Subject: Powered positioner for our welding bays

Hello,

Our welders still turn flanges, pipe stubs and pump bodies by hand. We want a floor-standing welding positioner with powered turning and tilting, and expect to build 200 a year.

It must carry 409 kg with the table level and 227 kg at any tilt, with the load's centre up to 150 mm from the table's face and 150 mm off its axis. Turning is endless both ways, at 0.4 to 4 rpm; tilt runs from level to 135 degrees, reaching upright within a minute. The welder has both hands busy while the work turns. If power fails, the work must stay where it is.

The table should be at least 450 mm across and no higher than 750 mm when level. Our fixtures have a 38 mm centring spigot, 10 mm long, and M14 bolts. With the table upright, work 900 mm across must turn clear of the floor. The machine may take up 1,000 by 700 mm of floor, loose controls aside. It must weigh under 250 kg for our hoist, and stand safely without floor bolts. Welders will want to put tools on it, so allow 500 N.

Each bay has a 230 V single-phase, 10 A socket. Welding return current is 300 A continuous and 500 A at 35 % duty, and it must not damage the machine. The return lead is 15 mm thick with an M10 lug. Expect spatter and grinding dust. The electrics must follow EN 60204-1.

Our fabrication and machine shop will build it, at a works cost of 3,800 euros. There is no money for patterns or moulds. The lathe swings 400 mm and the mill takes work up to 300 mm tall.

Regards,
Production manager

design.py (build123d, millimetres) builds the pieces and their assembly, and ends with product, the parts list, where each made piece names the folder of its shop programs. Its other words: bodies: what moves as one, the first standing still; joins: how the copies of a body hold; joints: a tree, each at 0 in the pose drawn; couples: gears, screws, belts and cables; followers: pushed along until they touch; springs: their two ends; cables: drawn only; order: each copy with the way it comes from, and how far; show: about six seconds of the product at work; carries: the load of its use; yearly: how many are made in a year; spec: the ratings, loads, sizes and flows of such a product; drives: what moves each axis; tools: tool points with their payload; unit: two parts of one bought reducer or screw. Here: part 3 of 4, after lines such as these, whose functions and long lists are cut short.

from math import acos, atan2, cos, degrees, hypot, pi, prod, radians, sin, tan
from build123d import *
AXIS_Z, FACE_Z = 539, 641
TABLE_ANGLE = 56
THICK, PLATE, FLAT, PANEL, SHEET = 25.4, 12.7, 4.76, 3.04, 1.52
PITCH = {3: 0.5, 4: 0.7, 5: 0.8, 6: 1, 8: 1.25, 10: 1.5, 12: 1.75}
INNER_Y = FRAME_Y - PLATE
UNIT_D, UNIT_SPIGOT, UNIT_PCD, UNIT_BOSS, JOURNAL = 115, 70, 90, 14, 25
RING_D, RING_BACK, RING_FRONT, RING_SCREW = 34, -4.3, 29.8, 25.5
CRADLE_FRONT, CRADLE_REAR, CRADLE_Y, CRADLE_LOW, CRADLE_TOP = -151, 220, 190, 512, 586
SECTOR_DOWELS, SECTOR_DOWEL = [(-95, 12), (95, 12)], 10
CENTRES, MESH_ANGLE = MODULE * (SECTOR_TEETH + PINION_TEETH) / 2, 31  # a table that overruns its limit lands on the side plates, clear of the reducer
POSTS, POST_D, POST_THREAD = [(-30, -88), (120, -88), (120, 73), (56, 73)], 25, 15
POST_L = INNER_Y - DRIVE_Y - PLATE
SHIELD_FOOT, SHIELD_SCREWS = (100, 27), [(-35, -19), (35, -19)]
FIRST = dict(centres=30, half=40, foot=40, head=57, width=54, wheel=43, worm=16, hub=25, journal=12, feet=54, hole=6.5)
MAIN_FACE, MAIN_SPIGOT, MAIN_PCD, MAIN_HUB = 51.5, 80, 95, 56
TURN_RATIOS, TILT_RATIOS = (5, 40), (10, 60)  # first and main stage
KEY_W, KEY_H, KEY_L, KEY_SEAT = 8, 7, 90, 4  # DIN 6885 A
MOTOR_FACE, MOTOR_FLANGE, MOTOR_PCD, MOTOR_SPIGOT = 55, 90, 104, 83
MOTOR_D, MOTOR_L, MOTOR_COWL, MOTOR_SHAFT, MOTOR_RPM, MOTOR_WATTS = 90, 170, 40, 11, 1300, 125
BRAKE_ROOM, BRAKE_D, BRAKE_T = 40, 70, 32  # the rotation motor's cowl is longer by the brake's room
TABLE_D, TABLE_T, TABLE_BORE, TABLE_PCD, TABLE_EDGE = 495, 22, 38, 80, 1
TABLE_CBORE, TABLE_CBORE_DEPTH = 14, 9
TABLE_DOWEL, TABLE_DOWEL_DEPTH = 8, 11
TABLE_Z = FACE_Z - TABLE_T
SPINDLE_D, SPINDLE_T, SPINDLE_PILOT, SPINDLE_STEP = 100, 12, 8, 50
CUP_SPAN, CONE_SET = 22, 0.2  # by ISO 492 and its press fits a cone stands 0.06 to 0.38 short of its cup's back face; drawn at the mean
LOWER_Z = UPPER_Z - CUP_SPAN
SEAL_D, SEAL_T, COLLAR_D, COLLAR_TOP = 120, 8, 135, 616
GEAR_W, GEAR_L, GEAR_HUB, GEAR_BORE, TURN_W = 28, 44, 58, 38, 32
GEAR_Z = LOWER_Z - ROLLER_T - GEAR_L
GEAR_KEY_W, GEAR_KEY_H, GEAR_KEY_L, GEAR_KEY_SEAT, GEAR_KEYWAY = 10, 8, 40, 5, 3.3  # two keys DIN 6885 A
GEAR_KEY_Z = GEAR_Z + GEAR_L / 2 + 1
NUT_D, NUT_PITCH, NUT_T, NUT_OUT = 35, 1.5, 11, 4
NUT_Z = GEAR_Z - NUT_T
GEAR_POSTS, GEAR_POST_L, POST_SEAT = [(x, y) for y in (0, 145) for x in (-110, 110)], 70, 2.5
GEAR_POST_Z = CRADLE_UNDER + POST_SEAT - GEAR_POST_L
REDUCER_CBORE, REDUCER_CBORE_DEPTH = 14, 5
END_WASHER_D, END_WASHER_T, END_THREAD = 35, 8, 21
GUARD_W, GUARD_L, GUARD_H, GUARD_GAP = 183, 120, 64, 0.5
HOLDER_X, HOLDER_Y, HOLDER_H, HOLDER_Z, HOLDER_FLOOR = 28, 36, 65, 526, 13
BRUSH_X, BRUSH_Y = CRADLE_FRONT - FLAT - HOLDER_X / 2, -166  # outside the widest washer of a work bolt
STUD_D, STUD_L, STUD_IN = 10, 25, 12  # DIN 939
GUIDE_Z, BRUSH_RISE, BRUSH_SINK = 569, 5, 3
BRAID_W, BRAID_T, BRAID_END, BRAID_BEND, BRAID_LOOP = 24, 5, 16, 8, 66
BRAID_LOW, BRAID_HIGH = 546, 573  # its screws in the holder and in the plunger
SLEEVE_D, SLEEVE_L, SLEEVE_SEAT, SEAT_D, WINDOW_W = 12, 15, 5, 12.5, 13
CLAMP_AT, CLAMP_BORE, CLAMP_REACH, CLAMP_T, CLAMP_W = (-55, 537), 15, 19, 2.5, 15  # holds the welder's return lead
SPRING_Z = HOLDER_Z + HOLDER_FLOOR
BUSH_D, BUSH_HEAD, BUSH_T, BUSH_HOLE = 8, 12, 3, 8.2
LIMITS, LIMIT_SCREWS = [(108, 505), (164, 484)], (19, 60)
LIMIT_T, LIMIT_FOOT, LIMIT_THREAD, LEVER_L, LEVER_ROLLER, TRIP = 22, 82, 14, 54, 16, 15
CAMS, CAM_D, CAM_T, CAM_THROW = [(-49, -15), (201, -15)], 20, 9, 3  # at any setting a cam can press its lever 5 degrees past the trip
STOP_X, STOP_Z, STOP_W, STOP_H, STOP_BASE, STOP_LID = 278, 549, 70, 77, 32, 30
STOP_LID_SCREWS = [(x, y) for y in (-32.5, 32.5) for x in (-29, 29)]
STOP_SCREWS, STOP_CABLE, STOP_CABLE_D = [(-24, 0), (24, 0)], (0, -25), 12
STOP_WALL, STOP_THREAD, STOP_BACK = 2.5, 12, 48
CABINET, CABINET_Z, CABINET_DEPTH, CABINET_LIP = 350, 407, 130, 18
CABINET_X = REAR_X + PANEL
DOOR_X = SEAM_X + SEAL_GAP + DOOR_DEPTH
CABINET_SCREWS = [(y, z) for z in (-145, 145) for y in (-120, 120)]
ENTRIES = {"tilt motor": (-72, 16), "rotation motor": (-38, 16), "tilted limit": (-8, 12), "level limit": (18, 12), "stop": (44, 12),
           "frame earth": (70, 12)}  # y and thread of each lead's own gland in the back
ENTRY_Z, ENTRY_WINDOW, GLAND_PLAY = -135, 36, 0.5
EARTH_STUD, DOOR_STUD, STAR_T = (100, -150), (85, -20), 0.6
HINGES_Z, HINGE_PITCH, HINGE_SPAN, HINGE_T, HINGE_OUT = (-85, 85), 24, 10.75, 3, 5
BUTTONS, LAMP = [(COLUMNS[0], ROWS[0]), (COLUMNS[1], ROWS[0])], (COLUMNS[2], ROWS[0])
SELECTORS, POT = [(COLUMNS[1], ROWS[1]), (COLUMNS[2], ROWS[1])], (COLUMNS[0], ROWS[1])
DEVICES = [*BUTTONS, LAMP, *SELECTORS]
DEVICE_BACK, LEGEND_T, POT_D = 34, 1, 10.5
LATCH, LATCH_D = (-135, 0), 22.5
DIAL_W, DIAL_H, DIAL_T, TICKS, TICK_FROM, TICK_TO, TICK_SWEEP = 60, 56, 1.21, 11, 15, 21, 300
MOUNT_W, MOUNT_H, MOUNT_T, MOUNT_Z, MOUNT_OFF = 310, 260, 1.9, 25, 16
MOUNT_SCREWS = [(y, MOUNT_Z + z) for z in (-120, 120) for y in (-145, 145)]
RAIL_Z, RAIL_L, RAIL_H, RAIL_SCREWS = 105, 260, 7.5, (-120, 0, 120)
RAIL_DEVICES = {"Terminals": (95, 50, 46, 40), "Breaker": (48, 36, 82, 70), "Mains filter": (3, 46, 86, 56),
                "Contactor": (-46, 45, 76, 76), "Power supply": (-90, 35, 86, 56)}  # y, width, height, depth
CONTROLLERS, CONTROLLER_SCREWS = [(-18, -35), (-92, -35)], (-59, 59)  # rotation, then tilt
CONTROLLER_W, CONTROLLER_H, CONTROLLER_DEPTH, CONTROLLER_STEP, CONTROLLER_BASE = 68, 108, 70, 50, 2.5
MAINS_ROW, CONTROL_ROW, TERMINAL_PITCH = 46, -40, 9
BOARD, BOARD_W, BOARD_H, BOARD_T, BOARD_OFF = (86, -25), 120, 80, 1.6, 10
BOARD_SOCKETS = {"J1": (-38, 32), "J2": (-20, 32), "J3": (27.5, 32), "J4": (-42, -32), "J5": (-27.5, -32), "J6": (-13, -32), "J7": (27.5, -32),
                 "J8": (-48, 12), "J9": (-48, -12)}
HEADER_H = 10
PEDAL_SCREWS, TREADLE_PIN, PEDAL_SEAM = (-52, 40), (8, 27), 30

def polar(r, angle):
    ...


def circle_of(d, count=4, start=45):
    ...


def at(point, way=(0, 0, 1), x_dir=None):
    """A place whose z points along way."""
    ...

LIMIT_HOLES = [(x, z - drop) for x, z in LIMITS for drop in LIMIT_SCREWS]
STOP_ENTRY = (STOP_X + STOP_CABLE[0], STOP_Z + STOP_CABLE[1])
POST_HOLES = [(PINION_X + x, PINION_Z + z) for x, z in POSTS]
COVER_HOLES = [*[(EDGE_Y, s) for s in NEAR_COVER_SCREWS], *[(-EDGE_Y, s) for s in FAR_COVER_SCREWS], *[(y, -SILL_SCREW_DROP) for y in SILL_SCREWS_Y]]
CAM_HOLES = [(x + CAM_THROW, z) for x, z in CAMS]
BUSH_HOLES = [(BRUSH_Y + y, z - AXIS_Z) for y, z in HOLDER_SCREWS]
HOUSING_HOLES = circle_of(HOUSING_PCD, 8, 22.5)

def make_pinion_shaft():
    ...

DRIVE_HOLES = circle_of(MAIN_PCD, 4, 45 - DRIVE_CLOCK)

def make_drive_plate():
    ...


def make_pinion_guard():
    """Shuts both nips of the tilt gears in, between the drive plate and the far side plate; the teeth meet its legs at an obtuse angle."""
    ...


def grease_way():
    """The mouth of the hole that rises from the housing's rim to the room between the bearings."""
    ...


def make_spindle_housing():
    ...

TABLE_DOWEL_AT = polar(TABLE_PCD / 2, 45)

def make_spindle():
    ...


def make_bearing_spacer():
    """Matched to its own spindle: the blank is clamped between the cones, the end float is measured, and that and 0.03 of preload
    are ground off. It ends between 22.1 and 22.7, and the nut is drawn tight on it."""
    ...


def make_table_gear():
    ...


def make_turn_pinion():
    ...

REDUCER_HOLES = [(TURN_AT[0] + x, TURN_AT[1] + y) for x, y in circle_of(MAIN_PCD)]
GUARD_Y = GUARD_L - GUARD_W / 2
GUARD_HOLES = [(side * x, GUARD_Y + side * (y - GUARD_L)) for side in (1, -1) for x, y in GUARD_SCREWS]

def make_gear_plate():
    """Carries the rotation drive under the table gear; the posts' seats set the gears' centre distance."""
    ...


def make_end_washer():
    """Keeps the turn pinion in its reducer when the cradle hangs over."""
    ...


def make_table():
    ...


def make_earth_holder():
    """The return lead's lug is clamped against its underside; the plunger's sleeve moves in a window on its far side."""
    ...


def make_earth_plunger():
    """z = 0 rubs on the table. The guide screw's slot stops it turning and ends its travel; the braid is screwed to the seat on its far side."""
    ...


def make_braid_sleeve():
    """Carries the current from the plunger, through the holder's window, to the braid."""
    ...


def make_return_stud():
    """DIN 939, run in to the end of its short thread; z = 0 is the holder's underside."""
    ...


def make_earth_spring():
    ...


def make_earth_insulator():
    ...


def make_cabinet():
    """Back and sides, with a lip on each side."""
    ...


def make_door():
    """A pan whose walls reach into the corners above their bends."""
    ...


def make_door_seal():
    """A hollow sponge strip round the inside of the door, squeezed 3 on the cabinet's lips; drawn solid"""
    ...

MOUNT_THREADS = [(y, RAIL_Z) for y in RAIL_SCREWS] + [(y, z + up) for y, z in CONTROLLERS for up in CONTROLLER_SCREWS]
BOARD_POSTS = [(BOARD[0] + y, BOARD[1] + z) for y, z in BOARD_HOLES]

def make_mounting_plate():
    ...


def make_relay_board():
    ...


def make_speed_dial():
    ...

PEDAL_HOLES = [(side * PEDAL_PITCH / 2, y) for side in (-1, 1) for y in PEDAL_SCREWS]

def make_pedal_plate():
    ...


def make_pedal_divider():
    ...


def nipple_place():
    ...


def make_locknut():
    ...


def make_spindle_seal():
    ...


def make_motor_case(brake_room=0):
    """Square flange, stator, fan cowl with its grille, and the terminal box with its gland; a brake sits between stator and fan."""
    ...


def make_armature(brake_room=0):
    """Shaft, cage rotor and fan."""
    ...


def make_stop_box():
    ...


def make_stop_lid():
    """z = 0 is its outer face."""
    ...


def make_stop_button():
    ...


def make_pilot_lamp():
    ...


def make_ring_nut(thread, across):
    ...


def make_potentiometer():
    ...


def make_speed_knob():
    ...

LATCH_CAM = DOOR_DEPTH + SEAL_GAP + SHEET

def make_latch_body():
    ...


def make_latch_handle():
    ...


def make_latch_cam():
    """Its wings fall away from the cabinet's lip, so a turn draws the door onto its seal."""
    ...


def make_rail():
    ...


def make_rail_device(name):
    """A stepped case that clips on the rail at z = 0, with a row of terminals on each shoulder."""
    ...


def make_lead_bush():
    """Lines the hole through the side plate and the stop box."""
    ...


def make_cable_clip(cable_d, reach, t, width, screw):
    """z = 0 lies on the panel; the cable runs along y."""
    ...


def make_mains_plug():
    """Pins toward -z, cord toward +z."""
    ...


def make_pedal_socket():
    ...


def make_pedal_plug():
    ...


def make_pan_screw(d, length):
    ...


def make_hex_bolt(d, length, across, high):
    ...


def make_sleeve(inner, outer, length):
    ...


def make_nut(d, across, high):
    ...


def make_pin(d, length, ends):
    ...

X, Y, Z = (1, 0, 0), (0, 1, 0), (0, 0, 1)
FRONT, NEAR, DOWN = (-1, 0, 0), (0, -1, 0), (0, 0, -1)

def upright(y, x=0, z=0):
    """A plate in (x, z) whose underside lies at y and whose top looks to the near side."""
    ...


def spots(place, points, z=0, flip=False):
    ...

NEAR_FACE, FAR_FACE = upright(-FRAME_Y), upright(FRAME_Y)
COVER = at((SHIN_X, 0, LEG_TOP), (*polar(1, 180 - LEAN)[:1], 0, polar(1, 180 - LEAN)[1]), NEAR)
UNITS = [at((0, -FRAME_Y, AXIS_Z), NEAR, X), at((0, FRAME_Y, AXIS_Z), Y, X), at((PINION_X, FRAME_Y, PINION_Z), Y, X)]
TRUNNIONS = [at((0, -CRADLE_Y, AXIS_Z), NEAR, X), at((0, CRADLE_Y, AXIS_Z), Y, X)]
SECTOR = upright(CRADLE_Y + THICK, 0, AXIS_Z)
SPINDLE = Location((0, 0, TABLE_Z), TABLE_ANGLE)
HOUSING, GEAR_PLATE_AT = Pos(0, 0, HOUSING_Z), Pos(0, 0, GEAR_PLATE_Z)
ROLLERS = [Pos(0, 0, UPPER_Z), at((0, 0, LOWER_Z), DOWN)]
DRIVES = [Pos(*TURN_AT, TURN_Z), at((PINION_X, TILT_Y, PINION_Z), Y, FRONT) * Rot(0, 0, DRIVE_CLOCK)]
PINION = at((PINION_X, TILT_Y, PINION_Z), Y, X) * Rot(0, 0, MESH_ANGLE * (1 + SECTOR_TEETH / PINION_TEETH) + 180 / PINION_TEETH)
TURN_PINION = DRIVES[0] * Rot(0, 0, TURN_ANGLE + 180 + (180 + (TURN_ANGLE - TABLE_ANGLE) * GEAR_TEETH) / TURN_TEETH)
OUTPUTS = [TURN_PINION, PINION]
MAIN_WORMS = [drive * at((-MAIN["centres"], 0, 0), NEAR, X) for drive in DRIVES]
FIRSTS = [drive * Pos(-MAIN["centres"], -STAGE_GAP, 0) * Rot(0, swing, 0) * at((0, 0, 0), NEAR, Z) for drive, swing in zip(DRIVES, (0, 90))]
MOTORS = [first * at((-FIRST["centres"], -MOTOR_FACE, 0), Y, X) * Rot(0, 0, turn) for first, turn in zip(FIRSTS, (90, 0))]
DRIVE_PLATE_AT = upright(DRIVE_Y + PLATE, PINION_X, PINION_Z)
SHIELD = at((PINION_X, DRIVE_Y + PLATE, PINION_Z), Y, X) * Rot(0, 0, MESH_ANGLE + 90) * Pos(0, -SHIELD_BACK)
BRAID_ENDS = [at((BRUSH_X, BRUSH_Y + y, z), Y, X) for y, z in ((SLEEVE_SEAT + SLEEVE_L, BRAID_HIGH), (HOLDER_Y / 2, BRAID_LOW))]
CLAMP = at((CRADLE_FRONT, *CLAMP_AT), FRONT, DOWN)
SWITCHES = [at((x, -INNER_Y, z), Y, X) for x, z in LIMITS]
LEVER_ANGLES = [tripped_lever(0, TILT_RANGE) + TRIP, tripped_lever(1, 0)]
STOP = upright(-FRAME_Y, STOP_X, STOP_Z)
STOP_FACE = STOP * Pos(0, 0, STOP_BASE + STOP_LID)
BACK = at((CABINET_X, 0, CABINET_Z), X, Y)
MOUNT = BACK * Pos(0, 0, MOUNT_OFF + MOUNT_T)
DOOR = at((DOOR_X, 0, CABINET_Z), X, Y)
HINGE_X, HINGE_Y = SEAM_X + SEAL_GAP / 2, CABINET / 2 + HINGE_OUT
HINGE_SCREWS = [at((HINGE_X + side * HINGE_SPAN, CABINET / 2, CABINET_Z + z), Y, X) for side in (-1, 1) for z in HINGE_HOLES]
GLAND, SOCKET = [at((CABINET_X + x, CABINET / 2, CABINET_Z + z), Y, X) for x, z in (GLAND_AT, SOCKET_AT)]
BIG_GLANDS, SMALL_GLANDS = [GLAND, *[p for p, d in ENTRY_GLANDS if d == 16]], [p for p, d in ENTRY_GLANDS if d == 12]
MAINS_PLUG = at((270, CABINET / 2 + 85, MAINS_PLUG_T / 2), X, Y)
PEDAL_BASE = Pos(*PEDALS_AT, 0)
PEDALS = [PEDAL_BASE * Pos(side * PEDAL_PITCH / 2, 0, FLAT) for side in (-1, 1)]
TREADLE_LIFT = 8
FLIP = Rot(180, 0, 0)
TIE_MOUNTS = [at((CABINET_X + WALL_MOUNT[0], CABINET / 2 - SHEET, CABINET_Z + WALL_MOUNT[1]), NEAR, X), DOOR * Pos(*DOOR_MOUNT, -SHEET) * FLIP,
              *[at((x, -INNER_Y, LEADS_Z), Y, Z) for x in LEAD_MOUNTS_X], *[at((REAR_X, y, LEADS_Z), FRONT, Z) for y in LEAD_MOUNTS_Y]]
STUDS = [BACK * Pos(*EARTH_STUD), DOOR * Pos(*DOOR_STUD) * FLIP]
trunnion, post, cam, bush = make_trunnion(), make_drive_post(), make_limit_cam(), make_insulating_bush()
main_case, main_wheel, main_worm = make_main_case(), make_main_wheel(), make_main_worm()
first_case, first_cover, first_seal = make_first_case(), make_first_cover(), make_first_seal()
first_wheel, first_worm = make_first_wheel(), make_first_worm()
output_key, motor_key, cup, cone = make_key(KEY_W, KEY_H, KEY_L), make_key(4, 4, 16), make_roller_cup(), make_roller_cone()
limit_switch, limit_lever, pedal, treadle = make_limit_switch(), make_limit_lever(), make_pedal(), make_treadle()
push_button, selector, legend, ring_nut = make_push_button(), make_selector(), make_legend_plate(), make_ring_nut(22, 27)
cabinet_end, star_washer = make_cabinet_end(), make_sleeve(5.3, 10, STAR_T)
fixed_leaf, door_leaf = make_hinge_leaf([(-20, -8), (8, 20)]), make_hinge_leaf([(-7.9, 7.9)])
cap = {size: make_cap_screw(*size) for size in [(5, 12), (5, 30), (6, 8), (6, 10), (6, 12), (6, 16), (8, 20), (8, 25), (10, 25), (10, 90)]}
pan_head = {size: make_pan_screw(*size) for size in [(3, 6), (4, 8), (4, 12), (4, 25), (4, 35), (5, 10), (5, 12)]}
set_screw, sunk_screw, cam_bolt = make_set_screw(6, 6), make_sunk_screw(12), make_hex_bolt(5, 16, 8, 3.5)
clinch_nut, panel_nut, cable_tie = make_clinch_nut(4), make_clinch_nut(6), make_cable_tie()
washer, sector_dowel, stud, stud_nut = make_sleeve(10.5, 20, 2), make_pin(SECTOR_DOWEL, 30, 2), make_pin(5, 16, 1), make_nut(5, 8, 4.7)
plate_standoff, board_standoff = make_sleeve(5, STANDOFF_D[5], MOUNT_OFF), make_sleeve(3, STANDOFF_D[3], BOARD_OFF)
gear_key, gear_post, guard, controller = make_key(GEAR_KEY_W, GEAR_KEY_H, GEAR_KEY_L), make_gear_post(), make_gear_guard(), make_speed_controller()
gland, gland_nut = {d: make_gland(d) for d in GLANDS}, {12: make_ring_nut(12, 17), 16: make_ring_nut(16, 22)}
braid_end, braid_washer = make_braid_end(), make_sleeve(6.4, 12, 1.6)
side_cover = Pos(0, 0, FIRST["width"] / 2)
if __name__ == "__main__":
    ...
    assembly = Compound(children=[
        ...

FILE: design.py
        *[p * sector_dowel for p in spots(SECTOR, SECTOR_DOWELS, THICK + PLATE - 30)],  # Sector dowel
        *[p * cam for p in spots(TRUNNIONS[0], CAMS)],  # Limit cam
        *[p * cam_bolt for p in spots(TRUNNIONS[0], CAM_HOLES, CAM_T)],  # Cam screw
        Pos(BRUSH_X, BRUSH_Y, HOLDER_Z) * make_earth_holder(),  # Earth holder-1
        Pos(BRUSH_X, BRUSH_Y, TABLE_Z) * make_earth_plunger(),  # Earth plunger-1
        Pos(BRUSH_X, BRUSH_Y, SPRING_Z) * make_earth_spring(),  # Earth spring-1
        at((BRUSH_X - HOLDER_X / 2, BRUSH_Y, GUIDE_Z), FRONT) * cap[6, 8],  # Guide screw-1
        Pos(BRUSH_X, BRUSH_Y, HOLDER_Z) * make_return_stud(),  # Return stud-1
        at((BRUSH_X, BRUSH_Y + SLEEVE_SEAT, BRAID_HIGH), Y, X) * make_braid_sleeve(),  # Braid sleeve-1
        *[p * braid_end for p in BRAID_ENDS],  # Braid end
        *[p * Pos(0, 0, BRAID_T) * braid_washer for p in BRAID_ENDS],  # Braid washer
        BRAID_ENDS[0] * Pos(0, 0, BRAID_T + 1.6) * make_hex_bolt(6, 30, 10, 4),  # Plunger bolt-1
        BRAID_ENDS[1] * Pos(0, 0, BRAID_T + 1.6) * make_hex_bolt(6, 16, 10, 4),  # Braid bolt-1
        CLAMP * make_cable_clip(CLAMP_BORE, CLAMP_REACH, CLAMP_T, CLAMP_W, 6),  # Lead clamp-1
        CLAMP * Pos(0, 0, CLAMP_T) * cap[6, 12],  # Clamp screw-1
        at((CRADLE_FRONT - FLAT, BRUSH_Y, HOLDER_Z), X, Y) * make_earth_insulator(),  # Earth insulator-1
        *[p * bush for p in spots(at((CRADLE_FRONT, 0, AXIS_Z), X, Y), BUSH_HOLES, PLATE)],  # Insulating bush
        *[p * cap[5, 30] for p in spots(at((CRADLE_FRONT, 0, AXIS_Z), X, Y), BUSH_HOLES, PLATE + BUSH_T)],  # Holder screw
        HOUSING * make_spindle_housing(),  # Spindle housing-1
        *[p * washer for p in spots(Pos(0, 0, CRADLE_TOP), HOUSING_HOLES)],  # Washer
        *[p * cap[10, 25] for p in spots(Pos(0, 0, CRADLE_TOP), HOUSING_HOLES, 2)],  # Housing screw
        *[p * cup for p in ROLLERS],  # Roller cup
        *[p * cone for p in ROLLERS],  # Roller cone
        Pos(0, 0, COLLAR_TOP - SEAL_T) * make_spindle_seal(),  # Spindle seal-1
        SPINDLE * make_spindle(),  # Spindle-1
        Pos(0, 0, LOWER_Z - CONE_SET) * make_bearing_spacer(),  # Bearing spacer-1
        *[Location((0, 0, GEAR_KEY_Z), TABLE_ANGLE + a) * Pos(GEAR_BORE / 2 - GEAR_KEY_SEAT, 0, 0) * gear_key for a in (0, 180)],  # Gear key
        Location((0, 0, GEAR_Z), TABLE_ANGLE) * make_table_gear(),  # Table gear-1
        Pos(0, 0, NUT_Z) * make_locknut(),  # Locknut-1
        SPINDLE * make_table(),  # Table-1
        SPINDLE * Pos(*TABLE_DOWEL_AT, 1 - SPINDLE_T) * make_pin(TABLE_DOWEL, 20, 2),  # Table dowel-1
        *[p * cap[8, 25] for p in spots(SPINDLE, circle_of(TABLE_PCD, 4, 0), TABLE_T - TABLE_CBORE_DEPTH)],  # Table screw
        GEAR_PLATE_AT * make_gear_plate(),  # Gear plate-1
        *[Pos(x, y, GEAR_POST_Z) * gear_post for x, y in GEAR_POSTS],  # Gear post
        *[Pos(x, y, CRADLE_TOP) * cap[10, 90] for x, y in GEAR_POSTS],  # Gear plate screw
        *[p * cap[8, 20] for p in spots(GEAR_PLATE_AT, REDUCER_HOLES, PLATE - REDUCER_CBORE_DEPTH)],  # Reducer screw
        *[GEAR_PLATE_AT * Location((0, GUARD_Y, PLATE), angle) * Pos(0, -GUARD_L) * guard for angle in (0, 180)],  # Gear guard
        *[p * pan_head[5, 10] for p in spots(GEAR_PLATE_AT, GUARD_HOLES, PLATE + SHEET)],  # Guard screw
        TURN_PINION * make_turn_pinion(),  # Turn pinion-1
        TURN_PINION * Pos(0, 0, -MAIN_HUB) * FLIP * make_end_washer(),  # End washer-1
        TURN_PINION * Pos(0, 0, -MAIN_HUB - END_WASHER_T) * FLIP * cap[10, 25],  # End screw-1
        *[p * cap[8, 25] for p in spots(DRIVE_PLATE_AT, DRIVE_HOLES, 0, True)],  # Gearbox screw
        DRIVES[0] * main_case,  # Turn main case-1
        OUTPUTS[0] * main_wheel,  # Turn main wheel-1
        MAIN_WORMS[0] * main_worm,  # Turn main worm-1
        FIRSTS[0] * first_case,  # Turn first case-1
        FIRSTS[0] * side_cover * first_cover,  # Turn first cover-1
        FIRSTS[0] * side_cover * first_seal,  # Turn first seal-1
        FIRSTS[0] * first_wheel,  # Turn first wheel-1
        MOTORS[0] * first_worm,  # Turn first worm-1
        DRIVES[1] * main_case,  # Tilt main case-1
        OUTPUTS[1] * main_wheel,  # Tilt main wheel-1
        MAIN_WORMS[1] * main_worm,  # Tilt main worm-1
        FIRSTS[1] * first_case,  # Tilt first case-1
        FIRSTS[1] * side_cover * first_cover,  # Tilt first cover-1
        FIRSTS[1] * side_cover * first_seal,  # Tilt first seal-1
        FIRSTS[1] * first_wheel,  # Tilt first wheel-1
        MOTORS[1] * first_worm,  # Tilt first worm-1
        MOTORS[0] * make_motor_case(BRAKE_ROOM),  # Turn motor case-1
        MOTORS[0] * make_armature(BRAKE_ROOM),  # Turn armature-1
        MOTORS[1] * make_motor_case(),  # Tilt motor case-1
        MOTORS[1] * make_armature(),  # Tilt armature-1
        *[p * Pos(MOTOR_SHAFT / 2 - 2.5, 0, 13) * motor_key for p in MOTORS],  # Motor key
        *[p * cap[6, 16] for motor in MOTORS for p in spots(motor, circle_of(MOTOR_PCD), -8, True)],  # Motor screw
        *[p * Pos(JOURNAL / 2 - KEY_SEAT, 0, 0) * output_key for p in OUTPUTS],  # Output key
        PINION * make_pinion_shaft(),  # Pinion shaft-1
        DRIVE_PLATE_AT * make_drive_plate(),  # Drive plate-1
        *[p * post for p in spots(DRIVE_PLATE_AT, POSTS, -POST_L)],  # Drive post
        *[p * cap[10, 25] for p in spots(DRIVE_PLATE_AT, POSTS, PLATE) + spots(FAR_FACE, POST_HOLES, 0, True)],  # Post screw
        SHIELD * make_pinion_guard(),  # Pinion guard-1
        *[p * pan_head[5, 12] for p in spots(SHIELD, SHIELD_SCREWS, PANEL)],  # Pinion guard screw
        *[p * limit_switch for p in SWITCHES],  # Limit switch
        *[p * Rot(0, 0, -angle) * limit_lever for p, angle in zip(SWITCHES, LEVER_ANGLES)],  # Limit lever
        *[p * pan_head[4, 25] for p in spots(NEAR_FACE, LIMIT_HOLES)],  # Switch screw
        STOP * make_stop_box(),  # Stop box-1
        *[p * pan_head[4, 12] for p in spots(STOP, STOP_SCREWS, STOP_WALL)],  # Box screw
        upright(-INNER_Y, *STOP_ENTRY) * make_lead_bush(),  # Lead bush-1
        STOP_FACE * FLIP * make_stop_lid(),  # Stop lid-1
        *[p * pan_head[4, 35] for p in spots(STOP_FACE, STOP_LID_SCREWS, -4)],  # Lid screw
        STOP_FACE * make_stop_button(),  # Stop button-1
        BACK * make_cabinet(),  # Cabinet-1
        *[at((CABINET_X, 0, CABINET_Z + side * CABINET / 2), (0, 0, -side), (0, side, 0)) * cabinet_end for side in (-1, 1)],  # Cabinet end
        *[p * cap[6, 10] for p in spots(BACK, CABINET_SCREWS, SHEET)],  # Cabinet screw
        *[p * plate_standoff for p in spots(BACK, MOUNT_SCREWS)],  # Plate standoff
        MOUNT * Pos(0, 0, -MOUNT_T) * make_mounting_plate(),  # Mounting plate-1
        *[p * pan_head[5, 10] for p in spots(MOUNT, MOUNT_SCREWS)],  # Plate screw

        *[p * clinch_nut for p in spots(MOUNT, MOUNT_THREADS, -MOUNT_T, True)],  # Plate nut
        MOUNT * Pos(0, RAIL_Z) * make_rail(),  # Rail-1
        *[p * pan_head[4, 8] for p in spots(MOUNT, MOUNT_THREADS[:3], 1) + spots(MOUNT, MOUNT_THREADS[3:], CONTROLLER_BASE)],  # Fitting screw
        MOUNT * Pos(RAIL_DEVICES["Terminals"][0], RAIL_Z, RAIL_H) * make_rail_device("Terminals"),  # Terminals-1
        MOUNT * Pos(RAIL_DEVICES["Breaker"][0], RAIL_Z, RAIL_H) * make_rail_device("Breaker"),  # Breaker-1
        MOUNT * Pos(RAIL_DEVICES["Mains filter"][0], RAIL_Z, RAIL_H) * make_rail_device("Mains filter"),  # Mains filter-1
        MOUNT * Pos(RAIL_DEVICES["Contactor"][0], RAIL_Z, RAIL_H) * make_rail_device("Contactor"),  # Contactor-1
        MOUNT * Pos(RAIL_DEVICES["Power supply"][0], RAIL_Z, RAIL_H) * make_rail_device("Power supply"),  # Power supply-1
        *[p * controller for p in spots(MOUNT, CONTROLLERS)],  # Speed controller
        *[p * board_standoff for p in spots(MOUNT, BOARD_POSTS, -MOUNT_T)],  # Board standoff
        MOUNT * Pos(*BOARD, BOARD_OFF - MOUNT_T) * make_relay_board(),  # Relay board-1
        *[p * pan_head[3, 6] for p in spots(MOUNT, BOARD_POSTS, BOARD_OFF - MOUNT_T + BOARD_T)],  # Board screw
        *[p * stud for p in STUDS],  # Earth stud
        *[p * Pos(0, 0, SHEET) * star_washer for p in STUDS],  # Earth washer
        *[p * Pos(0, 0, SHEET + STAR_T) * stud_nut for p in STUDS],  # Earth nut
        *[p * cable_tie for p in TIE_MOUNTS],  # Cable tie
        *[p * gland[16] for p in BIG_GLANDS],  # Gland
        *[p * Pos(0, 0, -SHEET - 5) * gland_nut[16] for p in BIG_GLANDS],  # Gland nut
        *[p * gland[12] for p in SMALL_GLANDS],  # Small gland
        *[p * Pos(0, 0, -SHEET - 5) * gland_nut[12] for p in SMALL_GLANDS],  # Small gland nut
        SOCKET * make_pedal_socket(),  # Pedal socket-1
        SOCKET * Pos(0, 0, -SHEET - 5) * make_ring_nut(20, 24),  # Socket nut-1
        SOCKET * make_pedal_plug(),  # Pedal plug-1
        MAINS_PLUG * make_mains_plug(),  # Mains plug-1
        BACK * Pos(0, 0, CABINET_DEPTH) * make_door_seal(),  # Door seal-1
        DOOR * Rot(0, 180, 0) * make_door(),  # Door-1
        *[at((HINGE_X, HINGE_Y, CABINET_Z + z), DOWN, FRONT) * fixed_leaf for z in HINGES_Z],  # Fixed leaf
        *[Pos(HINGE_X, HINGE_Y, CABINET_Z + z) * door_leaf for z in HINGES_Z],  # Door leaf
        *[p * Pos(0, 0, -SHEET) * FLIP * clinch_nut for p in HINGE_SCREWS],  # Clinch nut
        *[p * Pos(0, 0, HINGE_T) * pan_head[4, 8] for p in HINGE_SCREWS],  # Hinge screw
        *[p * legend for p in spots(DOOR, DEVICES)],  # Legend plate
        *[p * push_button for p in spots(DOOR, BUTTONS, LEGEND_T)],  # Push button
        DOOR * Pos(*LAMP, LEGEND_T) * make_pilot_lamp(),  # Pilot lamp-1
        *[p * selector for p in spots(DOOR, SELECTORS, LEGEND_T)],  # Selector
        *[p * ring_nut for p in spots(DOOR, [*DEVICES, LATCH], -SHEET - 5) + [STOP_FACE * Pos(0, 0, -STOP_WALL - 5)]],  # Ring nut
        DOOR * Pos(*POT) * make_speed_dial(),  # Speed dial-1
        DOOR * Pos(*POT, -SHEET) * make_potentiometer(),  # Potentiometer-1
        DOOR * Pos(*POT, DIAL_T) * make_nut(10, 14, 3),  # Potentiometer nut-1
        DOOR * Pos(*POT, DIAL_T + 1) * make_speed_knob(),  # Speed knob-1
        DOOR * Pos(*LATCH) * make_latch_body(),  # Latch body-1
        DOOR * Pos(*LATCH) * make_latch_handle(),  # Latch handle-1
        DOOR * Pos(*LATCH, -LATCH_CAM - 3) * make_latch_cam(),  # Latch cam-1
        DOOR * Pos(*LATCH, -LATCH_CAM - 3.8) * make_sleeve(4.3, 9, 0.8),  # Latch washer-1
        DOOR * Pos(*LATCH, -LATCH_CAM - 3.8) * FLIP * make_pan_screw(4, 8),  # Latch screw-1
        PEDAL_BASE * make_pedal_plate(),  # Pedal plate-1
        PEDAL_BASE * at((-PANEL / 2, 0, FLAT), X, Y) * make_pedal_divider(),  # Pedal divider-1
        *[p * pedal for p in PEDALS],  # Pedal
        *[p * Pos(0, *TREADLE_PIN) * Rot(-TREADLE_LIFT, 0, 0) * treadle for p in PEDALS],  # Treadle
        *[p * sunk_screw for p in spots(PEDAL_BASE, PEDAL_HOLES, 0.12, True)],  # Pedal screw
    ])


# ---------------------------------------------------------------- product

def names(piece, first, last=None):
    return [f"{piece}-{k}" for k in range(first, (last or first) + 1)]


def one(*pieces):
    return [f"{piece}-1" for piece in pieces]


def point(place, x=0, y=0, z=0):
    return [round(v, 3) for v in (place * Pos(x, y, z)).position]


def way(place, x=0, y=0, z=1):
    return [round(v, 6) for v in (place * Pos(x, y, z)).position - place.position]


def thread(d, start, end, male=False, pitch=None):
    return {"male": male, "d": d, "pitch": pitch or PITCH[d], "from": list(start), "to": list(end)}


def tapped(d, points, z0, z1):
    return [thread(d, (x, y, z0), (x, y, z1)) for x, y in points]


def made(name, material, finish, **more):
    return {name: {"folder": name.lower().replace(" ", "_"), "material": material, "finish": finish, **more}}


def bought(name, finish, material, grams, *threads):
    return {"bought": name, "finish": finish, "material": material, "grams": grams, **({"threads": list(threads)} if threads else {})}


def put(copies, source, travel=60):
    return {"put": copies, "from": list(source), "travel": travel}


def hinge(name, on, place, axis=None, **more):
    return {"name": name, "type": "hinge", "on": on, "moves": name, "at": point(place), "axis": list(axis or way(place)), **more}


STEEL, BLACK, GREY, CREAM, BLUE = "mild steel S235", "black paint", "#c3c4cb paint", "#d6d6d0 paint", "#1f7fbf paint"
UNIT = "round flange bearing unit UCFC205"
ROLLER = "tapered roller bearing 32008X"
MOTOR = (f"three-phase induction motor {MOTOR_WATTS} W {MOTOR_RPM} rpm at 50 Hz, 115/230 V 1.5/0.75 A, fan cooled, inverter duty; "
         "on its 115 V links it keeps its rated torque to 100 Hz, 230 V, 2800 rpm")
BRAKE_MOTOR = MOTOR + "; with a spring-applied brake of 1 N m, released by 24 V DC 0.5 A"
LIMIT = f"roller lever limit switch 250 V 5 A with return spring, 1 NC, opens at {TRIP} degrees"
PEDAL = "hooded foot switch 250 V 10 A with return spring"
BARREL = thread(22, (0, 0, 0), (0, 0, -14), True, 1)
AXES = (("Turn", prod(TURN_RATIOS)), ("Tilt", prod(TILT_RATIOS)))


def reducer(axis, ratio, paint=BLUE):
    name = f"double worm reducer NMRV030/063 {ratio}:1"
    motor_threads = [thread(6, (x - FIRST["centres"], -MOTOR_FACE, z), (x - FIRST["centres"], 9 - MOTOR_FACE, z)) for x, z in circle_of(MOTOR_PCD)]
    return {f"{axis} main case": bought(name, paint, "aluminium A380", 3300, *tapped(8, circle_of(MAIN_PCD), MAIN_FACE, MAIN_FACE - 14)),
            f"{axis} main wheel": bought(name, "bronze", "phosphor bronze", 2500),
            f"{axis} main worm": bought(name, "steel", "case-hardening steel 16MnCr5", 750),
            f"{axis} first case": bought(name, paint, "aluminium A380", 700, *motor_threads),
            f"{axis} first cover": bought(name, "aluminium", "aluminium A380", 20),
            f"{axis} first seal": bought(name, "black rubber", "rubber NBR", 10),
            f"{axis} first wheel": bought(name, "steel", "phosphor bronze", 330),
            f"{axis} first worm": bought(name, "steel", "case-hardening steel 16MnCr5", 140)}


def reducer_parts(axis):
    return [f"{name}-1" for name in reducer(axis, 1)]


def gear_motor(k):
    """The steps that put motor k on its reducer."""
    return [{"put": reducer_parts(AXES[k][0])},
            {"group": f"motor {k + 1}", "steps": [{"put": [f"{AXES[k][0]} {name}-1" for name in ("motor case", "armature")]},
                                                  put(names("Motor key", k + 1), way(MOTORS[k], 1, 0, 0), 20)]},
            put([f"@motor {k + 1}"], way(MOTORS[k], z=-1), 40),
            put(names("Motor screw", 4 * k + 1, 4 * k + 4), way(MOTORS[k], z=-1), 30)]


def flange_unit_steps(k):
    out = way(UNITS[k - 1])
    return [put([f"{name}-{k}" for name in ("Flange unit", "Unit outer ring", "Unit inner ring")], out),
            put(names("Unit screw", 4 * k - 3, 4 * k), out), put(names("Ring screw", k), Z, 15),
            put(names("Grease nipple", k), way(UNITS[k - 1] * nipple_place()), 15)]


pieces = {
    **made("Near side plate", STEEL, BLACK), **made("Far side plate", STEEL, BLACK), **made("Leg", STEEL, BLACK),
    **made("Toe cap", STEEL, BLACK), **made("Heel cap", STEEL, BLACK), **made("Foot pad", STEEL, BLACK),
    **made("Sill", STEEL, BLACK), **made("Cross tube", STEEL, BLACK), **made("Tie", STEEL, BLACK), **made("Lifting eye", STEEL, BLACK),
    **made("Front cover", "steel DC01", BLACK), **made("Rear panel", STEEL, BLACK), **made("Deck", "structural steel S355", "#7c7c79 paint"),
    **made("Cradle near side", STEEL, GREY), **made("Cradle far side", STEEL, GREY), **made("Cradle front", STEEL, GREY),
    **made("Cradle rear", STEEL, GREY), **made("Cradle top", STEEL, GREY),
    **made("Trunnion", "steel C45", "steel"), **made("Sector", "steel C45", "blackened steel"),
    **made("Pinion shaft", "steel C45", "steel"), **made("Drive plate", STEEL, BLACK), **made("Pinion guard", STEEL, BLACK),
    **made("Drive post", "free-cutting steel 11SMnPb30", "zinc steel"), **made("Limit cam", "free-cutting steel 11SMnPb30", "zinc steel"),
    **made("Spindle housing", "structural steel S355", "blackened steel"), **made("Bearing spacer", "steel C45", "steel"),
    **made("Table gear", "steel C45", "steel"), **made("Turn pinion", "steel C45", "steel"),
    **made("Gear plate", STEEL, GREY), **made("Gear post", "free-cutting steel 11SMnPb30", "blackened steel"),
    **made("Gear guard", "galvanised steel DX51D", "zinc steel"), **made("End washer", "steel C45", "blackened steel"),
    **made("Spindle", "alloy steel 42CrMo4", "steel"), **made("Table", "structural steel S355", "steel"),
    **made("Earth holder", "brass C360", "brass"), **made("Earth plunger", "brass C360", "brass"), **made("Earth spring", "stainless spring steel 301", "steel"),
    **made("Braid sleeve", "brass C360", "brass"),
    **made("Earth insulator", "phenolic laminate", "#c9773f plastic"), **made("Insulating bush", "phenolic laminate", "#c9773f plastic"),
    **made("Cabinet", "steel DC01", CREAM), **made("Cabinet end", "steel DC01", CREAM), **made("Door", "steel DC01", CREAM),
    **made("Mounting plate", "galvanised steel DX51D", "zinc steel"), **made("Relay board", "FR4", "green plastic"),
    **made("Speed dial", "aluminium 5052-H32", "aluminium"),
    **made("Pedal plate", STEEL, "#c8cce0 paint"), **made("Pedal divider", STEEL, "#c8cce0 paint"),
    "Flange unit": bought(UNIT, "#8b959b paint", "cast iron", 790, thread(6, point(nipple_place(), z=3), point(nipple_place(), z=-3))),
    "Unit outer ring": bought(UNIT, "blackened steel", "bearing steel 100Cr6", 100),
    "Unit inner ring": bought(UNIT, "steel", "bearing steel 100Cr6", 100, thread(6, (0, RING_D / 2, RING_SCREW), (0, JOURNAL / 2, RING_SCREW))),
    "Grease nipple": bought("grease nipple DIN 71412 A M6", "brass", "brass C360", 3, thread(6, (0, 0, 0), (0, 0, -5), True)),
    "Roller cup": bought(ROLLER, "steel", "bearing steel 100Cr6", 90), "Roller cone": bought(ROLLER, "steel", "bearing steel 100Cr6", 185),
    "Spindle seal": bought("radial shaft seal 100 x 120 x 8 NBR", "black rubber", "rubber NBR", 45),
    "Locknut": bought("self-locking slotted shaft nut GUK M35 x 1.5", "zinc steel", "steel C45", 80, thread(NUT_D, (0, 0, 0), (0, 0, NUT_T), pitch=NUT_PITCH)),
    **reducer(*AXES[0]), **reducer(*AXES[1], "#34373b paint"),
    "Turn motor case": bought(BRAKE_MOTOR, BLACK, "aluminium A380", 3600),
    "Turn armature": bought(BRAKE_MOTOR, "steel", "electrical steel M400-50A", 1150),
    "Tilt motor case": bought(MOTOR, BLACK, "aluminium A380", 2900), "Tilt armature": bought(MOTOR, "steel", "electrical steel M400-50A", 1100),
    "Motor key": bought("parallel key DIN 6885 A 4 x 4 x 16", "steel", "steel C45", 2),
    "Output key": bought("parallel key DIN 6885 A 8 x 7 x 90", "steel", "steel C45", 39),
    "Gear key": bought("parallel key DIN 6885 A 10 x 8 x 40", "steel", "steel C45", 24),
    "Limit switch": bought(LIMIT, "#2f6f8f plastic", "PBT-GF30 V0", 110, *tapped(4, [(0, y) for y in LIMIT_SCREWS], 0, LIMIT_THREAD)),
    "Limit lever": bought(LIMIT, "zinc steel", STEEL, 30),
    "Stop box": bought("push-button enclosure base, one hole, 70 x 77", "black plastic", "ABS V0", 55, *tapped(4, STOP_LID_SCREWS, STOP_BASE, STOP_BASE - STOP_THREAD)),
    "Stop lid": bought("push-button enclosure lid, one hole, 70 x 77", "#fdb53c plastic", "ABS V0", 50),
    "Stop button": bought("emergency stop button 22 mm, twist release, 1 NC 250 V 6 A", "#e5442f plastic", "PC V0", 45, BARREL),
    "Push button": bought("push button 22 mm, 1 NO 250 V 6 A", "black plastic", "PC V0", 30, BARREL),
    "Pilot lamp": bought("pilot lamp 22 mm, LED 24 V 0.5 W", "green plastic", "PC V0", 20, BARREL),
    "Selector": bought("selector switch 22 mm, two positions, changeover 250 V 6 A", "black plastic", "PC V0", 35, BARREL),
    "Ring nut": bought("panel nut M22 x 1", "zinc steel", STEEL, 8, thread(22, (0, 0, 0), (0, 0, 5), pitch=1)),
    "Legend plate": bought("legend holder for 22 mm devices", "black plastic", "ABS V0", 2),
    "Potentiometer": bought("potentiometer 4.7 kOhm 2 W", "zinc steel", STEEL, 30, thread(10, (0, 0, 0), (0, 0, 9), True, 0.75)),
    "Potentiometer nut": bought("panel nut M10 x 0.75", "zinc steel", STEEL, 2, thread(10, (0, 0, 0), (0, 0, 3), pitch=0.75)),
    "Speed knob": bought("push-on knob for a knurled 6 mm shaft", "black plastic", "ABS", 6),
    "Latch body": bought("quarter-turn T-handle latch with key lock", "chrome", "zinc", 45, BARREL),
    "Latch handle": bought("quarter-turn T-handle latch with key lock", "black paint", "zinc", 50, thread(4, (0, 0, -LATCH_CAM - 2.8), (0, 0, 8 - LATCH_CAM))),
    "Latch cam": bought("latch tongue with ramped wings, 33 reach, square 8", "zinc steel", STEEL, 15),
    "Fixed leaf": bought("cabinet hinge 40 x 34", "black paint", "zinc", 16), "Door leaf": bought("cabinet hinge 40 x 34", "black paint", "zinc", 14),
    "Rail": bought("top-hat rail EN 60715 35 x 7.5 x 260", "zinc steel", "galvanised steel DX51D", 90),
    "Terminals": bought("rail clip terminal block, 8 poles with earth, 500 V 24 A, IP20", "grey plastic", "PA6 V0", 80),
    "Breaker": bought("rail clip circuit breaker, 2 poles, 230 V C10, IP20", "white plastic", "PA6 V0", 230),
    "Mains filter": bought("rail clip mains filter 250 V 10 A, IP20", "grey plastic", "PA6 V0", 320),
    "Contactor": bought("rail clip contactor 230 V 9 A, coil 24 V DC, IP20", "light grey plastic", "PA6 V0", 480),
    "Power supply": bought("rail clip power supply 230 V to 24 V DC 1.5 A, IP20", "dark grey plastic", "PC-ABS V0", 130),
    "Speed controller": bought("vector inverter 0.4 kW, 230 V single-phase in, three-phase 2.5 A out, with torque limit, motor overload trip and relay output, IP20",
                               "dark grey plastic", "PC-ABS V0", 600),
    "Door seal": bought("self-adhesive hollow sponge seal 12 x 23, 1.3 m, 50 N a metre when squeezed 3", "black rubber", "foam", 60),
    "Edge trim": bought("clip-on edge trim with a spring steel core, for 1 to 2 mm sheet, 0.53 m", "black rubber", "rubber EPDM", 35),
    "Return stud": bought("stud DIN 939 M10 x 25", "zinc steel", "bolt steel 23MnB4", 20, thread(STUD_D, (0, 0, 0), (0, 0, STUD_IN), True)),
    "Braid end": bought("pressed lug for M6 of a sleeved copper earth braid, 70 mm2, 24 x 5, 300 A, 500 A at 35 % duty", "zinc steel", "copper", 16),
    "Lead clamp": bought("rubber-lined P-clamp DIN 3016 for a 15 mm cable", "black rubber", "galvanised steel DX51D", 14),
    "Earth washer": bought("serrated lock washer DIN 6798 A 5.3", "zinc steel", "spring steel", 0.3),
    "Frame earth washer": bought("serrated lock washer DIN 6798 A 4.3", "zinc steel", "spring steel", 0.2),
    "Lead bush": bought("ribbed push-in cable bush for a 12 hole", "black plastic", "PA6", 1),
    "Cable tie": bought("cable tie on a self-adhesive mount 19 x 19", "white plastic", "PA6", 2),
    "Cable clip": bought("P-clip for a 7 mm cable", "black plastic", "PA6", 1),
    "Mains plug": bought("mains plug with earth 230 V 10 A", "black plastic", "PVC", 40),
    "Gland": {"bought": "GLAND M16"}, "Small gland": {"bought": "GLAND M12"},
    "Small gland nut": bought("gland locknut M12 x 1.5", "black plastic", "PA6", 1, thread(12, (0, 0, 0), (0, 0, 5), pitch=1.5)),
    "Gland nut": bought("gland locknut M16 x 1.5", "black plastic", "PA6", 2, thread(16, (0, 0, 0), (0, 0, 5), pitch=1.5)),
    "Pedal socket": bought("keyed round panel socket, 4 poles 250 V 5 A", "chrome", "zinc", 25,
                           thread(20, (0, 0, 0), (0, 0, -10), True, 1), thread(20, (0, 0, 3), (0, 0, 14), True, 1)),
    "Socket nut": bought("panel nut M20 x 1", "zinc steel", STEEL, 6, thread(20, (0, 0, 0), (0, 0, 5), pitch=1)),
    "Pedal plug": bought("keyed round cable plug with coupling nut, 4 poles 250 V 5 A", "chrome", "zinc", 45, thread(20, (0, 0, 5), (0, 0, 14), pitch=1)),
    "Pedal": bought(PEDAL, "#3f88a8 paint", "aluminium A380", 380, *[thread(4, (0, y, 0), (0, y, deep)) for y, deep in zip(PEDAL_SCREWS, (7, 9))]),
    "Treadle": bought(PEDAL, "#3f88a8 paint", "aluminium A380", 60),
    "Pedal screw": {"bought": "ISO10642 M4x12", "finish": "zinc steel"},
    **{name: {"bought": size} for size, group in {
        "ISO4762 M10x25": ["Unit screw", "Sector screw", "Housing screw", "Post screw", "End screw"], "ISO4762 M10x90": ["Gear plate screw"],
        "ISO4762 M8x20": ["Reducer screw"],
        "ISO4762 M8x25": ["Trunnion screw", "Table screw", "Gearbox screw"], "ISO4762 M6x16": ["Motor screw"],
        "ISO4762 M6x8": ["Guide screw"], "ISO4762 M6x10": ["Cabinet screw"], "ISO4762 M5x12": ["Deck screw"], "ISO4762 M5x30": ["Holder screw"],
        "ISO4017 M5x16": ["Cam screw"], "ISO4032 M4": ["Clip nut"], "STUD M4x10": ["Clip stud"], "CLINCH M6": ["Panel nut"],
        "ISO7045 M5x10": ["Cover screw", "Panel screw", "Plate screw", "Guard screw"], "ISO7045 M4x25": ["Switch screw"], "ISO7045 M4x35": ["Lid screw"],
        "ISO7045 M5x12": ["Pinion guard screw"], "ISO7045 M4x12": ["Box screw"], "ISO7045 M4x8": ["Fitting screw", "Hinge screw", "Latch screw", "Frame earth screw"], "ISO7045 M3x6": ["Board screw"],
        "ISO4017 M6x30": ["Plunger bolt"], "ISO4017 M6x16": ["Braid bolt"], "ISO7089 M6": ["Braid washer"], "ISO4762 M6x12": ["Clamp screw"],
        "ISO4026 M6x6": ["Ring screw"], "ISO7089 M10": ["Washer"], "ISO7089 M4": ["Latch washer"],
        "ISO4032 M5": ["Earth nut"],
        "ISO2338 10x30": ["Sector dowel"], "ISO2338 8x20": ["Table dowel"], "STUD M5x16": ["Earth stud"], "CLINCH M4": ["Clinch nut", "Plate nut"],
        "STANDOFF M5x16": ["Plate standoff"], "STANDOFF M3x10": ["Board standoff"]}.items() for name in group},
}

bodies = {
    "frame": one("Near side plate"),
    "tilt": [*one("Cradle top", "Cradle near side", "Cradle far side", "Cradle front", "Cradle rear", "Sector", "Earth holder", "Earth spring",
                  "Guide screw", "Return stud", "Braid bolt", "Lead clamp", "Clamp screw",
                  "Earth insulator", "Spindle housing", "Spindle seal", "Gear plate", "Turn main case", "Turn first case",
                  "Turn first cover", "Turn first seal", "Turn motor case"), "Grease nipple-4", "Braid end-2", "Braid washer-2",
             *[copy for piece, count in {"Trunnion": 2, "Trunnion screw": 8, "Sector screw": 4, "Sector dowel": 2, "Limit cam": 2, "Cam screw": 2,
                                         "Insulating bush": 2, "Holder screw": 2, "Washer": 8, "Housing screw": 8, "Roller cup": 2, "Gear post": 4,
                                         "Gear plate screw": 4, "Gear guard": 2, "Guard screw": 4, "Reducer screw": 4, "Motor screw": 4,
                                         "Unit inner ring": 2, "Ring screw": 2}.items() for copy in names(piece, 1, count)]],
    "rotation": [*one("Table", "Spindle", "Bearing spacer", "Table gear", "Locknut", "Table dowel"),
                 *names("Table screw", 1, 4), *names("Roller cone", 1, 2), *names("Gear key", 1, 2)],
    "turn pinion": one("Turn pinion", "Output key", "Turn main wheel", "End washer", "End screw"),
    "turn link": one("Turn main worm", "Turn first wheel"),
    "turn rotor": one("Turn first worm", "Turn armature", "Motor key"),
    "pinion": [*one("Pinion shaft", "Tilt main wheel"), "Output key-2", "Unit inner ring-3", "Ring screw-3"],
    "tilt link": one("Tilt main worm", "Tilt first wheel"),
    "tilt rotor": ["Tilt first worm-1", "Tilt armature-1", "Motor key-2"],
    "brush": one("Earth plunger", "Braid sleeve", "Braid end", "Braid washer", "Plunger bolt"),
    "tilted limit": ["Limit lever-1"], "level limit": ["Limit lever-2"],
    "door": [*one("Door", "Door seal", "Pilot lamp", "Speed dial", "Potentiometer", "Potentiometer nut", "Speed knob", "Latch body"),
             "Earth stud-2", "Earth washer-2", "Earth nut-2", "Cable tie-2",
             *names("Door leaf", 1, 2), *names("Clinch nut", 5, 8), *names("Hinge screw", 5, 8), *names("Legend plate", 1, 5),
             *names("Push button", 1, 2), *names("Selector", 1, 2), *names("Ring nut", 1, 6)],
    "latch": one("Latch handle", "Latch cam", "Latch washer", "Latch screw"),
    "forward pedal": ["Treadle-1"], "reverse pedal": ["Treadle-2"],
}

# MIG fillet welds, made in a jig before painting
welds = [*[(f"Leg-{k}", other) for k, plate in ((1, "Near side plate-1"), (2, "Far side plate-1"))
           for other in (plate, f"Toe cap-{k}", f"Heel cap-{k}", *names("Foot pad", 2 * k - 1, 2 * k), "Sill-1", "Cross tube-1")],
         *[(plate, other) for k, plate in ((1, "Near side plate-1"), (2, "Far side plate-1")) for other in ("Tie-1", "Tie-2", f"Lifting eye-{k}")],
         *[("Cradle top-1", wall) for wall in one("Cradle near side", "Cradle far side", "Cradle front", "Cradle rear")],
         *[(side, end) for side in one("Cradle near side", "Cradle far side") for end in one("Cradle front", "Cradle rear")],
         *[("Cabinet-1", end) for end in names("Cabinet end", 1, 2)], ("Pedal plate-1", "Pedal divider-1")]
presses = [*[("Spindle housing-1", copy) for copy in (*names("Roller cup", 1, 2), "Spindle seal-1")],
           *[("Spindle-1", copy) for copy in one("Roller cone", "Table dowel")],
           *[("Cradle far side-1", copy) for copy in names("Sector dowel", 1, 2)],
           *[("Cabinet-1", copy) for copy in (*names("Plate standoff", 1, 4), *names("Clinch nut", 1, 4), "Earth stud-1")],
           *[("Door-1", copy) for copy in (*names("Clinch nut", 5, 8), "Earth stud-2")],
           *[("Mounting plate-1", copy) for copy in (*names("Board standoff", 1, 6), *names("Plate nut", 1, 7))],
           *[("Rear panel-1", copy) for copy in (*names("Panel nut", 1, 4), "Clip stud-1")],
           ("Near side plate-1", "Lead bush-1"), ("Potentiometer-1", "Speed knob-1")]
adhesives = [("Door-1", "Door seal-1"), *zip(one("Cabinet", "Door", "Near side plate", "Near side plate", "Rear panel", "Rear panel"), names("Cable tie", 1, 6))]

# Screws in the table, trunnions, sector, drives and bearing units go in with medium thread locker
order = [
    {"put": one("Leg")}, put(one("Sill", "Cross tube"), Y), put(["Leg-2"], Y), put(names("Toe cap", 1, 2), FRONT), put(names("Heel cap", 1, 2), X),
    put(names("Foot pad", 1, 4), DOWN), put(one("Near side plate"), Z), put(names("Tie", 1, 2), Y), put(one("Far side plate"), Y),
    put(["Lifting eye-1"], NEAR), put(["Lifting eye-2"], Y), put(one("Frame earth washer"), Z), put(one("Frame earth screw"), Z),
    {"group": "tilt drive", "steps": [
        *gear_motor(1), put(one("Drive plate"), Y), put(names("Gearbox screw", 1, 4), Y), put(names("Drive post", 1, 4), Y),
        put(names("Post screw", 1, 4), NEAR, 30),
        {"group": "pinion", "steps": [{"put": one("Pinion shaft")}, put(["Output key-2"], way(PINION, 1, 0, 0), 20)]}, put(["@pinion"], Y, 130),
        put(one("Pinion guard"), Y), put(names("Pinion guard screw", 1, 2), Y)]},
    {"put": ["@tilt drive"], "path": [[0, -50, 0], [400, 0, 0]]},
    put(names("Post screw", 5, 8), Y), *flange_unit_steps(3),  # the posts are tightened once this unit has lined the shaft up
    put(one("Front cover"), FRONT, 400), put(names("Cover screw", 1, len(COVER_HOLES)), way(COVER), 20), put(one("Edge trim"), way(COVER, -1, 1, 0), 20),
    {"group": "cradle", "steps": [
        {"put": one("Cradle top")}, put(one("Cradle front"), FRONT), put(one("Cradle rear"), X),
        put(one("Cradle near side"), NEAR), put(one("Cradle far side"), Y),
        {"group": "brush", "steps": [
            {"put": one("Earth holder")}, put(one("Return stud"), DOWN), put(one("Earth spring"), Z), put(one("Earth plunger"), Z, 100),
            put(one("Guide screw"), FRONT), put(one("Braid sleeve"), Y), put(names("Braid end", 1, 2), Y), put(names("Braid washer", 1, 2), Y),
            put(one("Plunger bolt", "Braid bolt"), Y)]},
        put(names("Insulating bush", 1, 2), X, 30), put(one("Earth insulator"), FRONT), put(["@brush"], FRONT), put(names("Holder screw", 1, 2), X, 40),
        put(one("Lead clamp"), FRONT), put(one("Clamp screw"), FRONT),
        put(names("Limit cam", 1, 2), NEAR), put(names("Cam screw", 1, 2), NEAR),
        put(names("Sector dowel", 1, 2), Y), put(one("Sector"), Y), put(names("Sector screw", 1, 4), Y),
        # The spindle is built twice: on the unground spacer, to measure its end float, and again once the spacer is ground to it.
        # Both cups are pressed into the housing first, and the upper cone onto the spindle; here each cone goes in with its cup
        {"group": "spindle", "steps": [
            {"put": one("Spindle housing")}, put(["Grease nipple-4"], way(grease_way()), 15), put(one("Roller cup", "Roller cone"), Z),
            put(one("Spindle seal"), Z),
            # The dowel is pressed into the bare spindle, whose flange lies on a tube anvil, so the bearings take none of the force
            {"group": "dowelled spindle", "steps": [{"put": one("Spindle")}, put(one("Table dowel"), Z)]},
            put(["@dowelled spindle"], Z, 140), put(one("Bearing spacer"), DOWN, 110), put(["Roller cup-2", "Roller cone-2"], DOWN, 90),
            put(["Gear key-1"], way(SPINDLE, 1, 0, 0), 20), put(["Gear key-2"], way(SPINDLE, -1, 0, 0), 20),
            put(one("Table gear"), DOWN, 70), put(one("Locknut"), DOWN, 30)]},
        put(["@spindle"], DOWN, 130), put(names("Washer", 1, 8), Z), put(names("Housing screw", 1, 8), Z),
        {"group": "rotation drive", "steps": [
            *gear_motor(0), put(one("Gear plate"), Z), put(names("Reducer screw", 1, 4), Z), put(names("Gear post", 1, 4), Z, 20),
            {"group": "turn pinion", "steps": [{"put": one("Turn pinion")}, put(one("Output key"), way(TURN_PINION, 1, 0, 0), 20)]},
            put(["@turn pinion"], Z, 130), put(one("End washer"), DOWN, 20), put(one("End screw"), DOWN, 30),
            put(names("Gear guard", 1, 2), Z, 80), put(names("Guard screw", 1, 4), Z, 20)]},
        put(["@rotation drive"], DOWN, 100), put(names("Gear plate screw", 1, 4), Z, 100)]},
    {"put": ["@cradle"], "path": [[*polar(-30, -MESH_ANGLE)[:1], 0, polar(-30, -MESH_ANGLE)[1]], [0, 0, 350]]},
    put(["Trunnion-1"], NEAR, 80), put(["Trunnion-2"], Y, 80), put(names("Trunnion screw", 1, 4), NEAR), put(names("Trunnion screw", 5, 8), Y),
    *flange_unit_steps(1), *flange_unit_steps(2),
    put(one("Table"), Z), put(names("Table screw", 1, 4), Z),
    put(["Limit switch-1", "Limit lever-1"], DOWN, 100), put(["Limit switch-2", "Limit lever-2"], DOWN, 100), put(names("Switch screw", 1, 4), NEAR),
    put(one("Stop box"), NEAR), put(names("Box screw", 1, 2), NEAR), put(["Lead bush-1", *names("Cable tie", 3, 4)], Y, 30),
    {"group": "stop lid", "steps": [{"put": one("Stop lid")}, put(one("Stop button"), NEAR), put(["Ring nut-7"], Y)]},
    put(["@stop lid"], NEAR), put(names("Lid screw", 1, 4), NEAR),
    {"group": "rear panel", "steps": [{"put": one("Rear panel")}, put(one("Clip stud"), X), put([*names("Panel nut", 1, 4), "Cable clip-1", *names("Cable tie", 5, 6)], FRONT),
                                      put(one("Clip nut"), FRONT)]},
    put(["@rear panel"], X), put(names("Panel screw", 1, 10), X),
    {"group": "cabinet", "steps": [
        {"put": one("Cabinet")}, put(["Cabinet end-1"], DOWN), put(["Cabinet end-2"], Z),
        put([*names("Plate standoff", 1, 4), "Earth stud-1"], FRONT), put(names("Clinch nut", 1, 4), NEAR, 20),
        put(one("Earth washer"), X), put(one("Earth nut"), X), put(one("Gland", "Pedal socket"), Y), put(one("Gland nut", "Socket nut"), NEAR, 20),
        put([*names("Gland", 2, 3), *names("Small gland", 1, 4)], FRONT), put([*names("Gland nut", 2, 3), *names("Small gland nut", 1, 4)], X)]},
    put(["@cabinet"], X), put(names("Cabinet screw", 1, 4), X),
    {"group": "controls", "steps": [
        {"put": one("Mounting plate")}, put([*names("Board standoff", 1, 6), *names("Plate nut", 1, 7)], FRONT),
        put(["Rail-1", *names("Speed controller", 1, 2)], X),
        put(names("Fitting screw", 1, 7), X), put(one(*RAIL_DEVICES), X), put(one("Relay board"), X), put(names("Board screw", 1, 6), X)]},
    put(["@controls"], X, 150), put(names("Plate screw", 1, 4), X, 30), put(one("Cable tie"), NEAR, 20),
    {"group": "door", "steps": [
        {"put": one("Door")}, put(["Earth stud-2"], X), put(names("Clinch nut", 5, 8), NEAR, 20),
        put(["Earth washer-2", "Door seal-1", "Cable tie-2"], FRONT), put(["Earth nut-2"], FRONT),
        put([*names("Legend plate", 1, 5), "Speed dial-1"], X), put([*names("Push button", 1, 2), *names("Selector", 1, 2), "Pilot lamp-1"], X),
        put(one("Latch body", "Latch handle"), X), put(names("Ring nut", 1, 6), FRONT), *[put([copy], FRONT) for copy in one("Latch cam", "Latch washer", "Latch screw")],
        put(one("Potentiometer"), FRONT), put(one("Potentiometer nut"), X), put(one("Speed knob"), X)]},
    {"put": ["@door"], "path": [[0, 12, 0], [80, 0, 0]]},
    put(["Fixed leaf-1", "Door leaf-1"], Y), put(["Fixed leaf-2", "Door leaf-2"], Y), put(names("Hinge screw", 1, 8), Y),
    put(one("Deck"), Z), put(names("Deck screw", 1, 4), Z), put(one("Pedal plug"), Y),
    {"group": "pedals", "steps": [{"put": one("Pedal plate")}, put(one("Pedal divider"), Z, 90), put(["Pedal-1", "Treadle-1"], NEAR, 150),
                                  put(["Pedal-2", "Treadle-2"], NEAR, 150), put(names("Pedal screw", 1, 4), DOWN)]},
    put(["@pedals"], NEAR), put(one("Mains plug"), Y),
]

# Supply rails
#   230 V 10 A: plug, gland, terminals, 10 A breaker, filter; from the filter to the 24 V supply, and through the contactor to both inverters
#   24 V 1.5 A: supply to the relay board; through its 1 A fuse, the stop button and the power switch to the lamp, the selector and relay K5;
#     through K5, the lead of J9 and inverter 1's relay to the rotation motor's brake, 0.5 A, which is released only while that motor runs
#   230 V three-phase: from each inverter straight to its own motor, with no contact between them;
#     rotation 1.5 A running and 2.8 A at most, tilt 0.75 A running and 0.85 A at most
#   welding return, 300 A and 500 A at 35 % duty: table, plunger, sleeve, braid, insulated holder, and the lug on its stud
#   earth: from the terminals to the cabinet, the door, the frame and both inverters, and on to each motor by the fourth core of its lead
# Loads and inputs; those of the relay board are on coded plugs, and the leads are drawn without these plugs and their lugs
#   selector: feeds either the pedals or the up and down buttons, so one motor runs at a time
#   rotation motor, on its 115 V links: inverter 1, 2.3 V a hertz up to 100 Hz, called by the pedals through K1 and K2; the potentiometer sets 0.4 to 4 rpm
#   tilt motor, on its 230 V links: inverter 2, at a fixed 50 Hz, called by the up and down buttons through K3 and K4 and then the level or the tilted limit
#   each inverter ramps, brakes and reverses its motor, limits its torque, and trips on a lasting overload or a stall
#   stop button: drops K5, the contactor and both inverters' commands; K5 pulls in again only while no pedal or button is pressed
#   Motor leads are screened, 4 x 0.75 mm2, the rotation motor's with 2 x 0.25 mm2 more for its brake; the 3.7 m pedal cord and the mains cord are drawn short
# Each lead enters the cabinet through a gland of its own, which seals and grips it, and gets its plug inside.
# The welder's own return lead goes through the lead clamp; its lug, washer and nut go on the return stud.

def cable(d, finish, *corners):
    """A lead through corners (body, point), each rounded to four diameters."""
    spot = [Vector(*p) for _, p in corners]
    runs = [(b - a).normalized() for a, b in zip(spot, spot[1:])]
    through = [(corners[0][0], spot[0], runs[0])]
    for k in range(1, len(spot) - 1):
        back = 4 * d * tan(radians(runs[k - 1].get_angle(runs[k])) / 2)
        through += [(corners[k][0], spot[k] - runs[k - 1] * back, runs[k - 1]), (corners[k][0], spot[k] + runs[k] * back, runs[k])]
    through.append((corners[-1][0], spot[-1], runs[-1]))
    return {"d": d, "finish": finish, "through": [[body, [round(v, 2) for v in p], [round(v, 4) for v in run]] for body, p, run in through]}


def on(body, *points):
    return [(body, tuple(p)) for p in points]


def inside(depth, y, z):
    """A point in the cabinet, at a depth from its back."""
    return CABINET_X + depth, y, CABINET_Z + z


def terminal(name, pole, row):
    """Depth, y and z of a rail device's terminal; row is 1 above the rail and -1 below it."""
    y, width, height, depth = RAIL_DEVICES[name]
    return MOUNT_OFF + MOUNT_T + RAIL_H + depth - 14, y + pole * width / 3, RAIL_Z + row * height * 0.375


def header(name, aside=0):
    return MOUNT_OFF + BOARD_OFF + BOARD_T + HEADER_H, BOARD[0] + BOARD_SOCKETS[name][0] + aside, BOARD[1] + BOARD_SOCKETS[name][1]


def device(place, side=0):
    return DOOR_X + LEGEND_T - DEVICE_BACK - CABINET_X, place[0] + 5 * side, place[1]


def rise(end, level, body="frame"):
    """From a terminal straight out to the depth at which its lead runs."""
    return on(body, inside(*end), inside(level, *end[1:]))


def jumper(a, b, level, finish="black PVC", d=2.5, body="frame"):
    return cable(d, finish, *rise(a, level, body), *rise(b, level, body)[::-1])


def pair(a, b, level, colours=("brown PVC", "blue PVC")):
    """Out and back, side by side."""
    beside = lambda end, side: (end[0], end[1] + 2.5 * side, end[2])
    return [jumper(beside(a, side), beside(b, side), level + 1.5 * side, colour) for side, colour in zip((-1, 1), colours)]


def inverter(k, pole, row):
    """Depth, y and z of a terminal on a step of inverter k."""
    return MOUNT_OFF + MOUNT_T + CONTROLLER_STEP, CONTROLLERS[k][0] + pole * TERMINAL_PITCH, CONTROLLERS[k][1] + row


def gland_run(name, level):
    """Straight through a lead's gland, from inside the frame to a depth in the cabinet."""
    return on("frame", *[inside(depth, ENTRIES[name][0], ENTRY_Z) for depth in (-GLAND_RUN, level)])
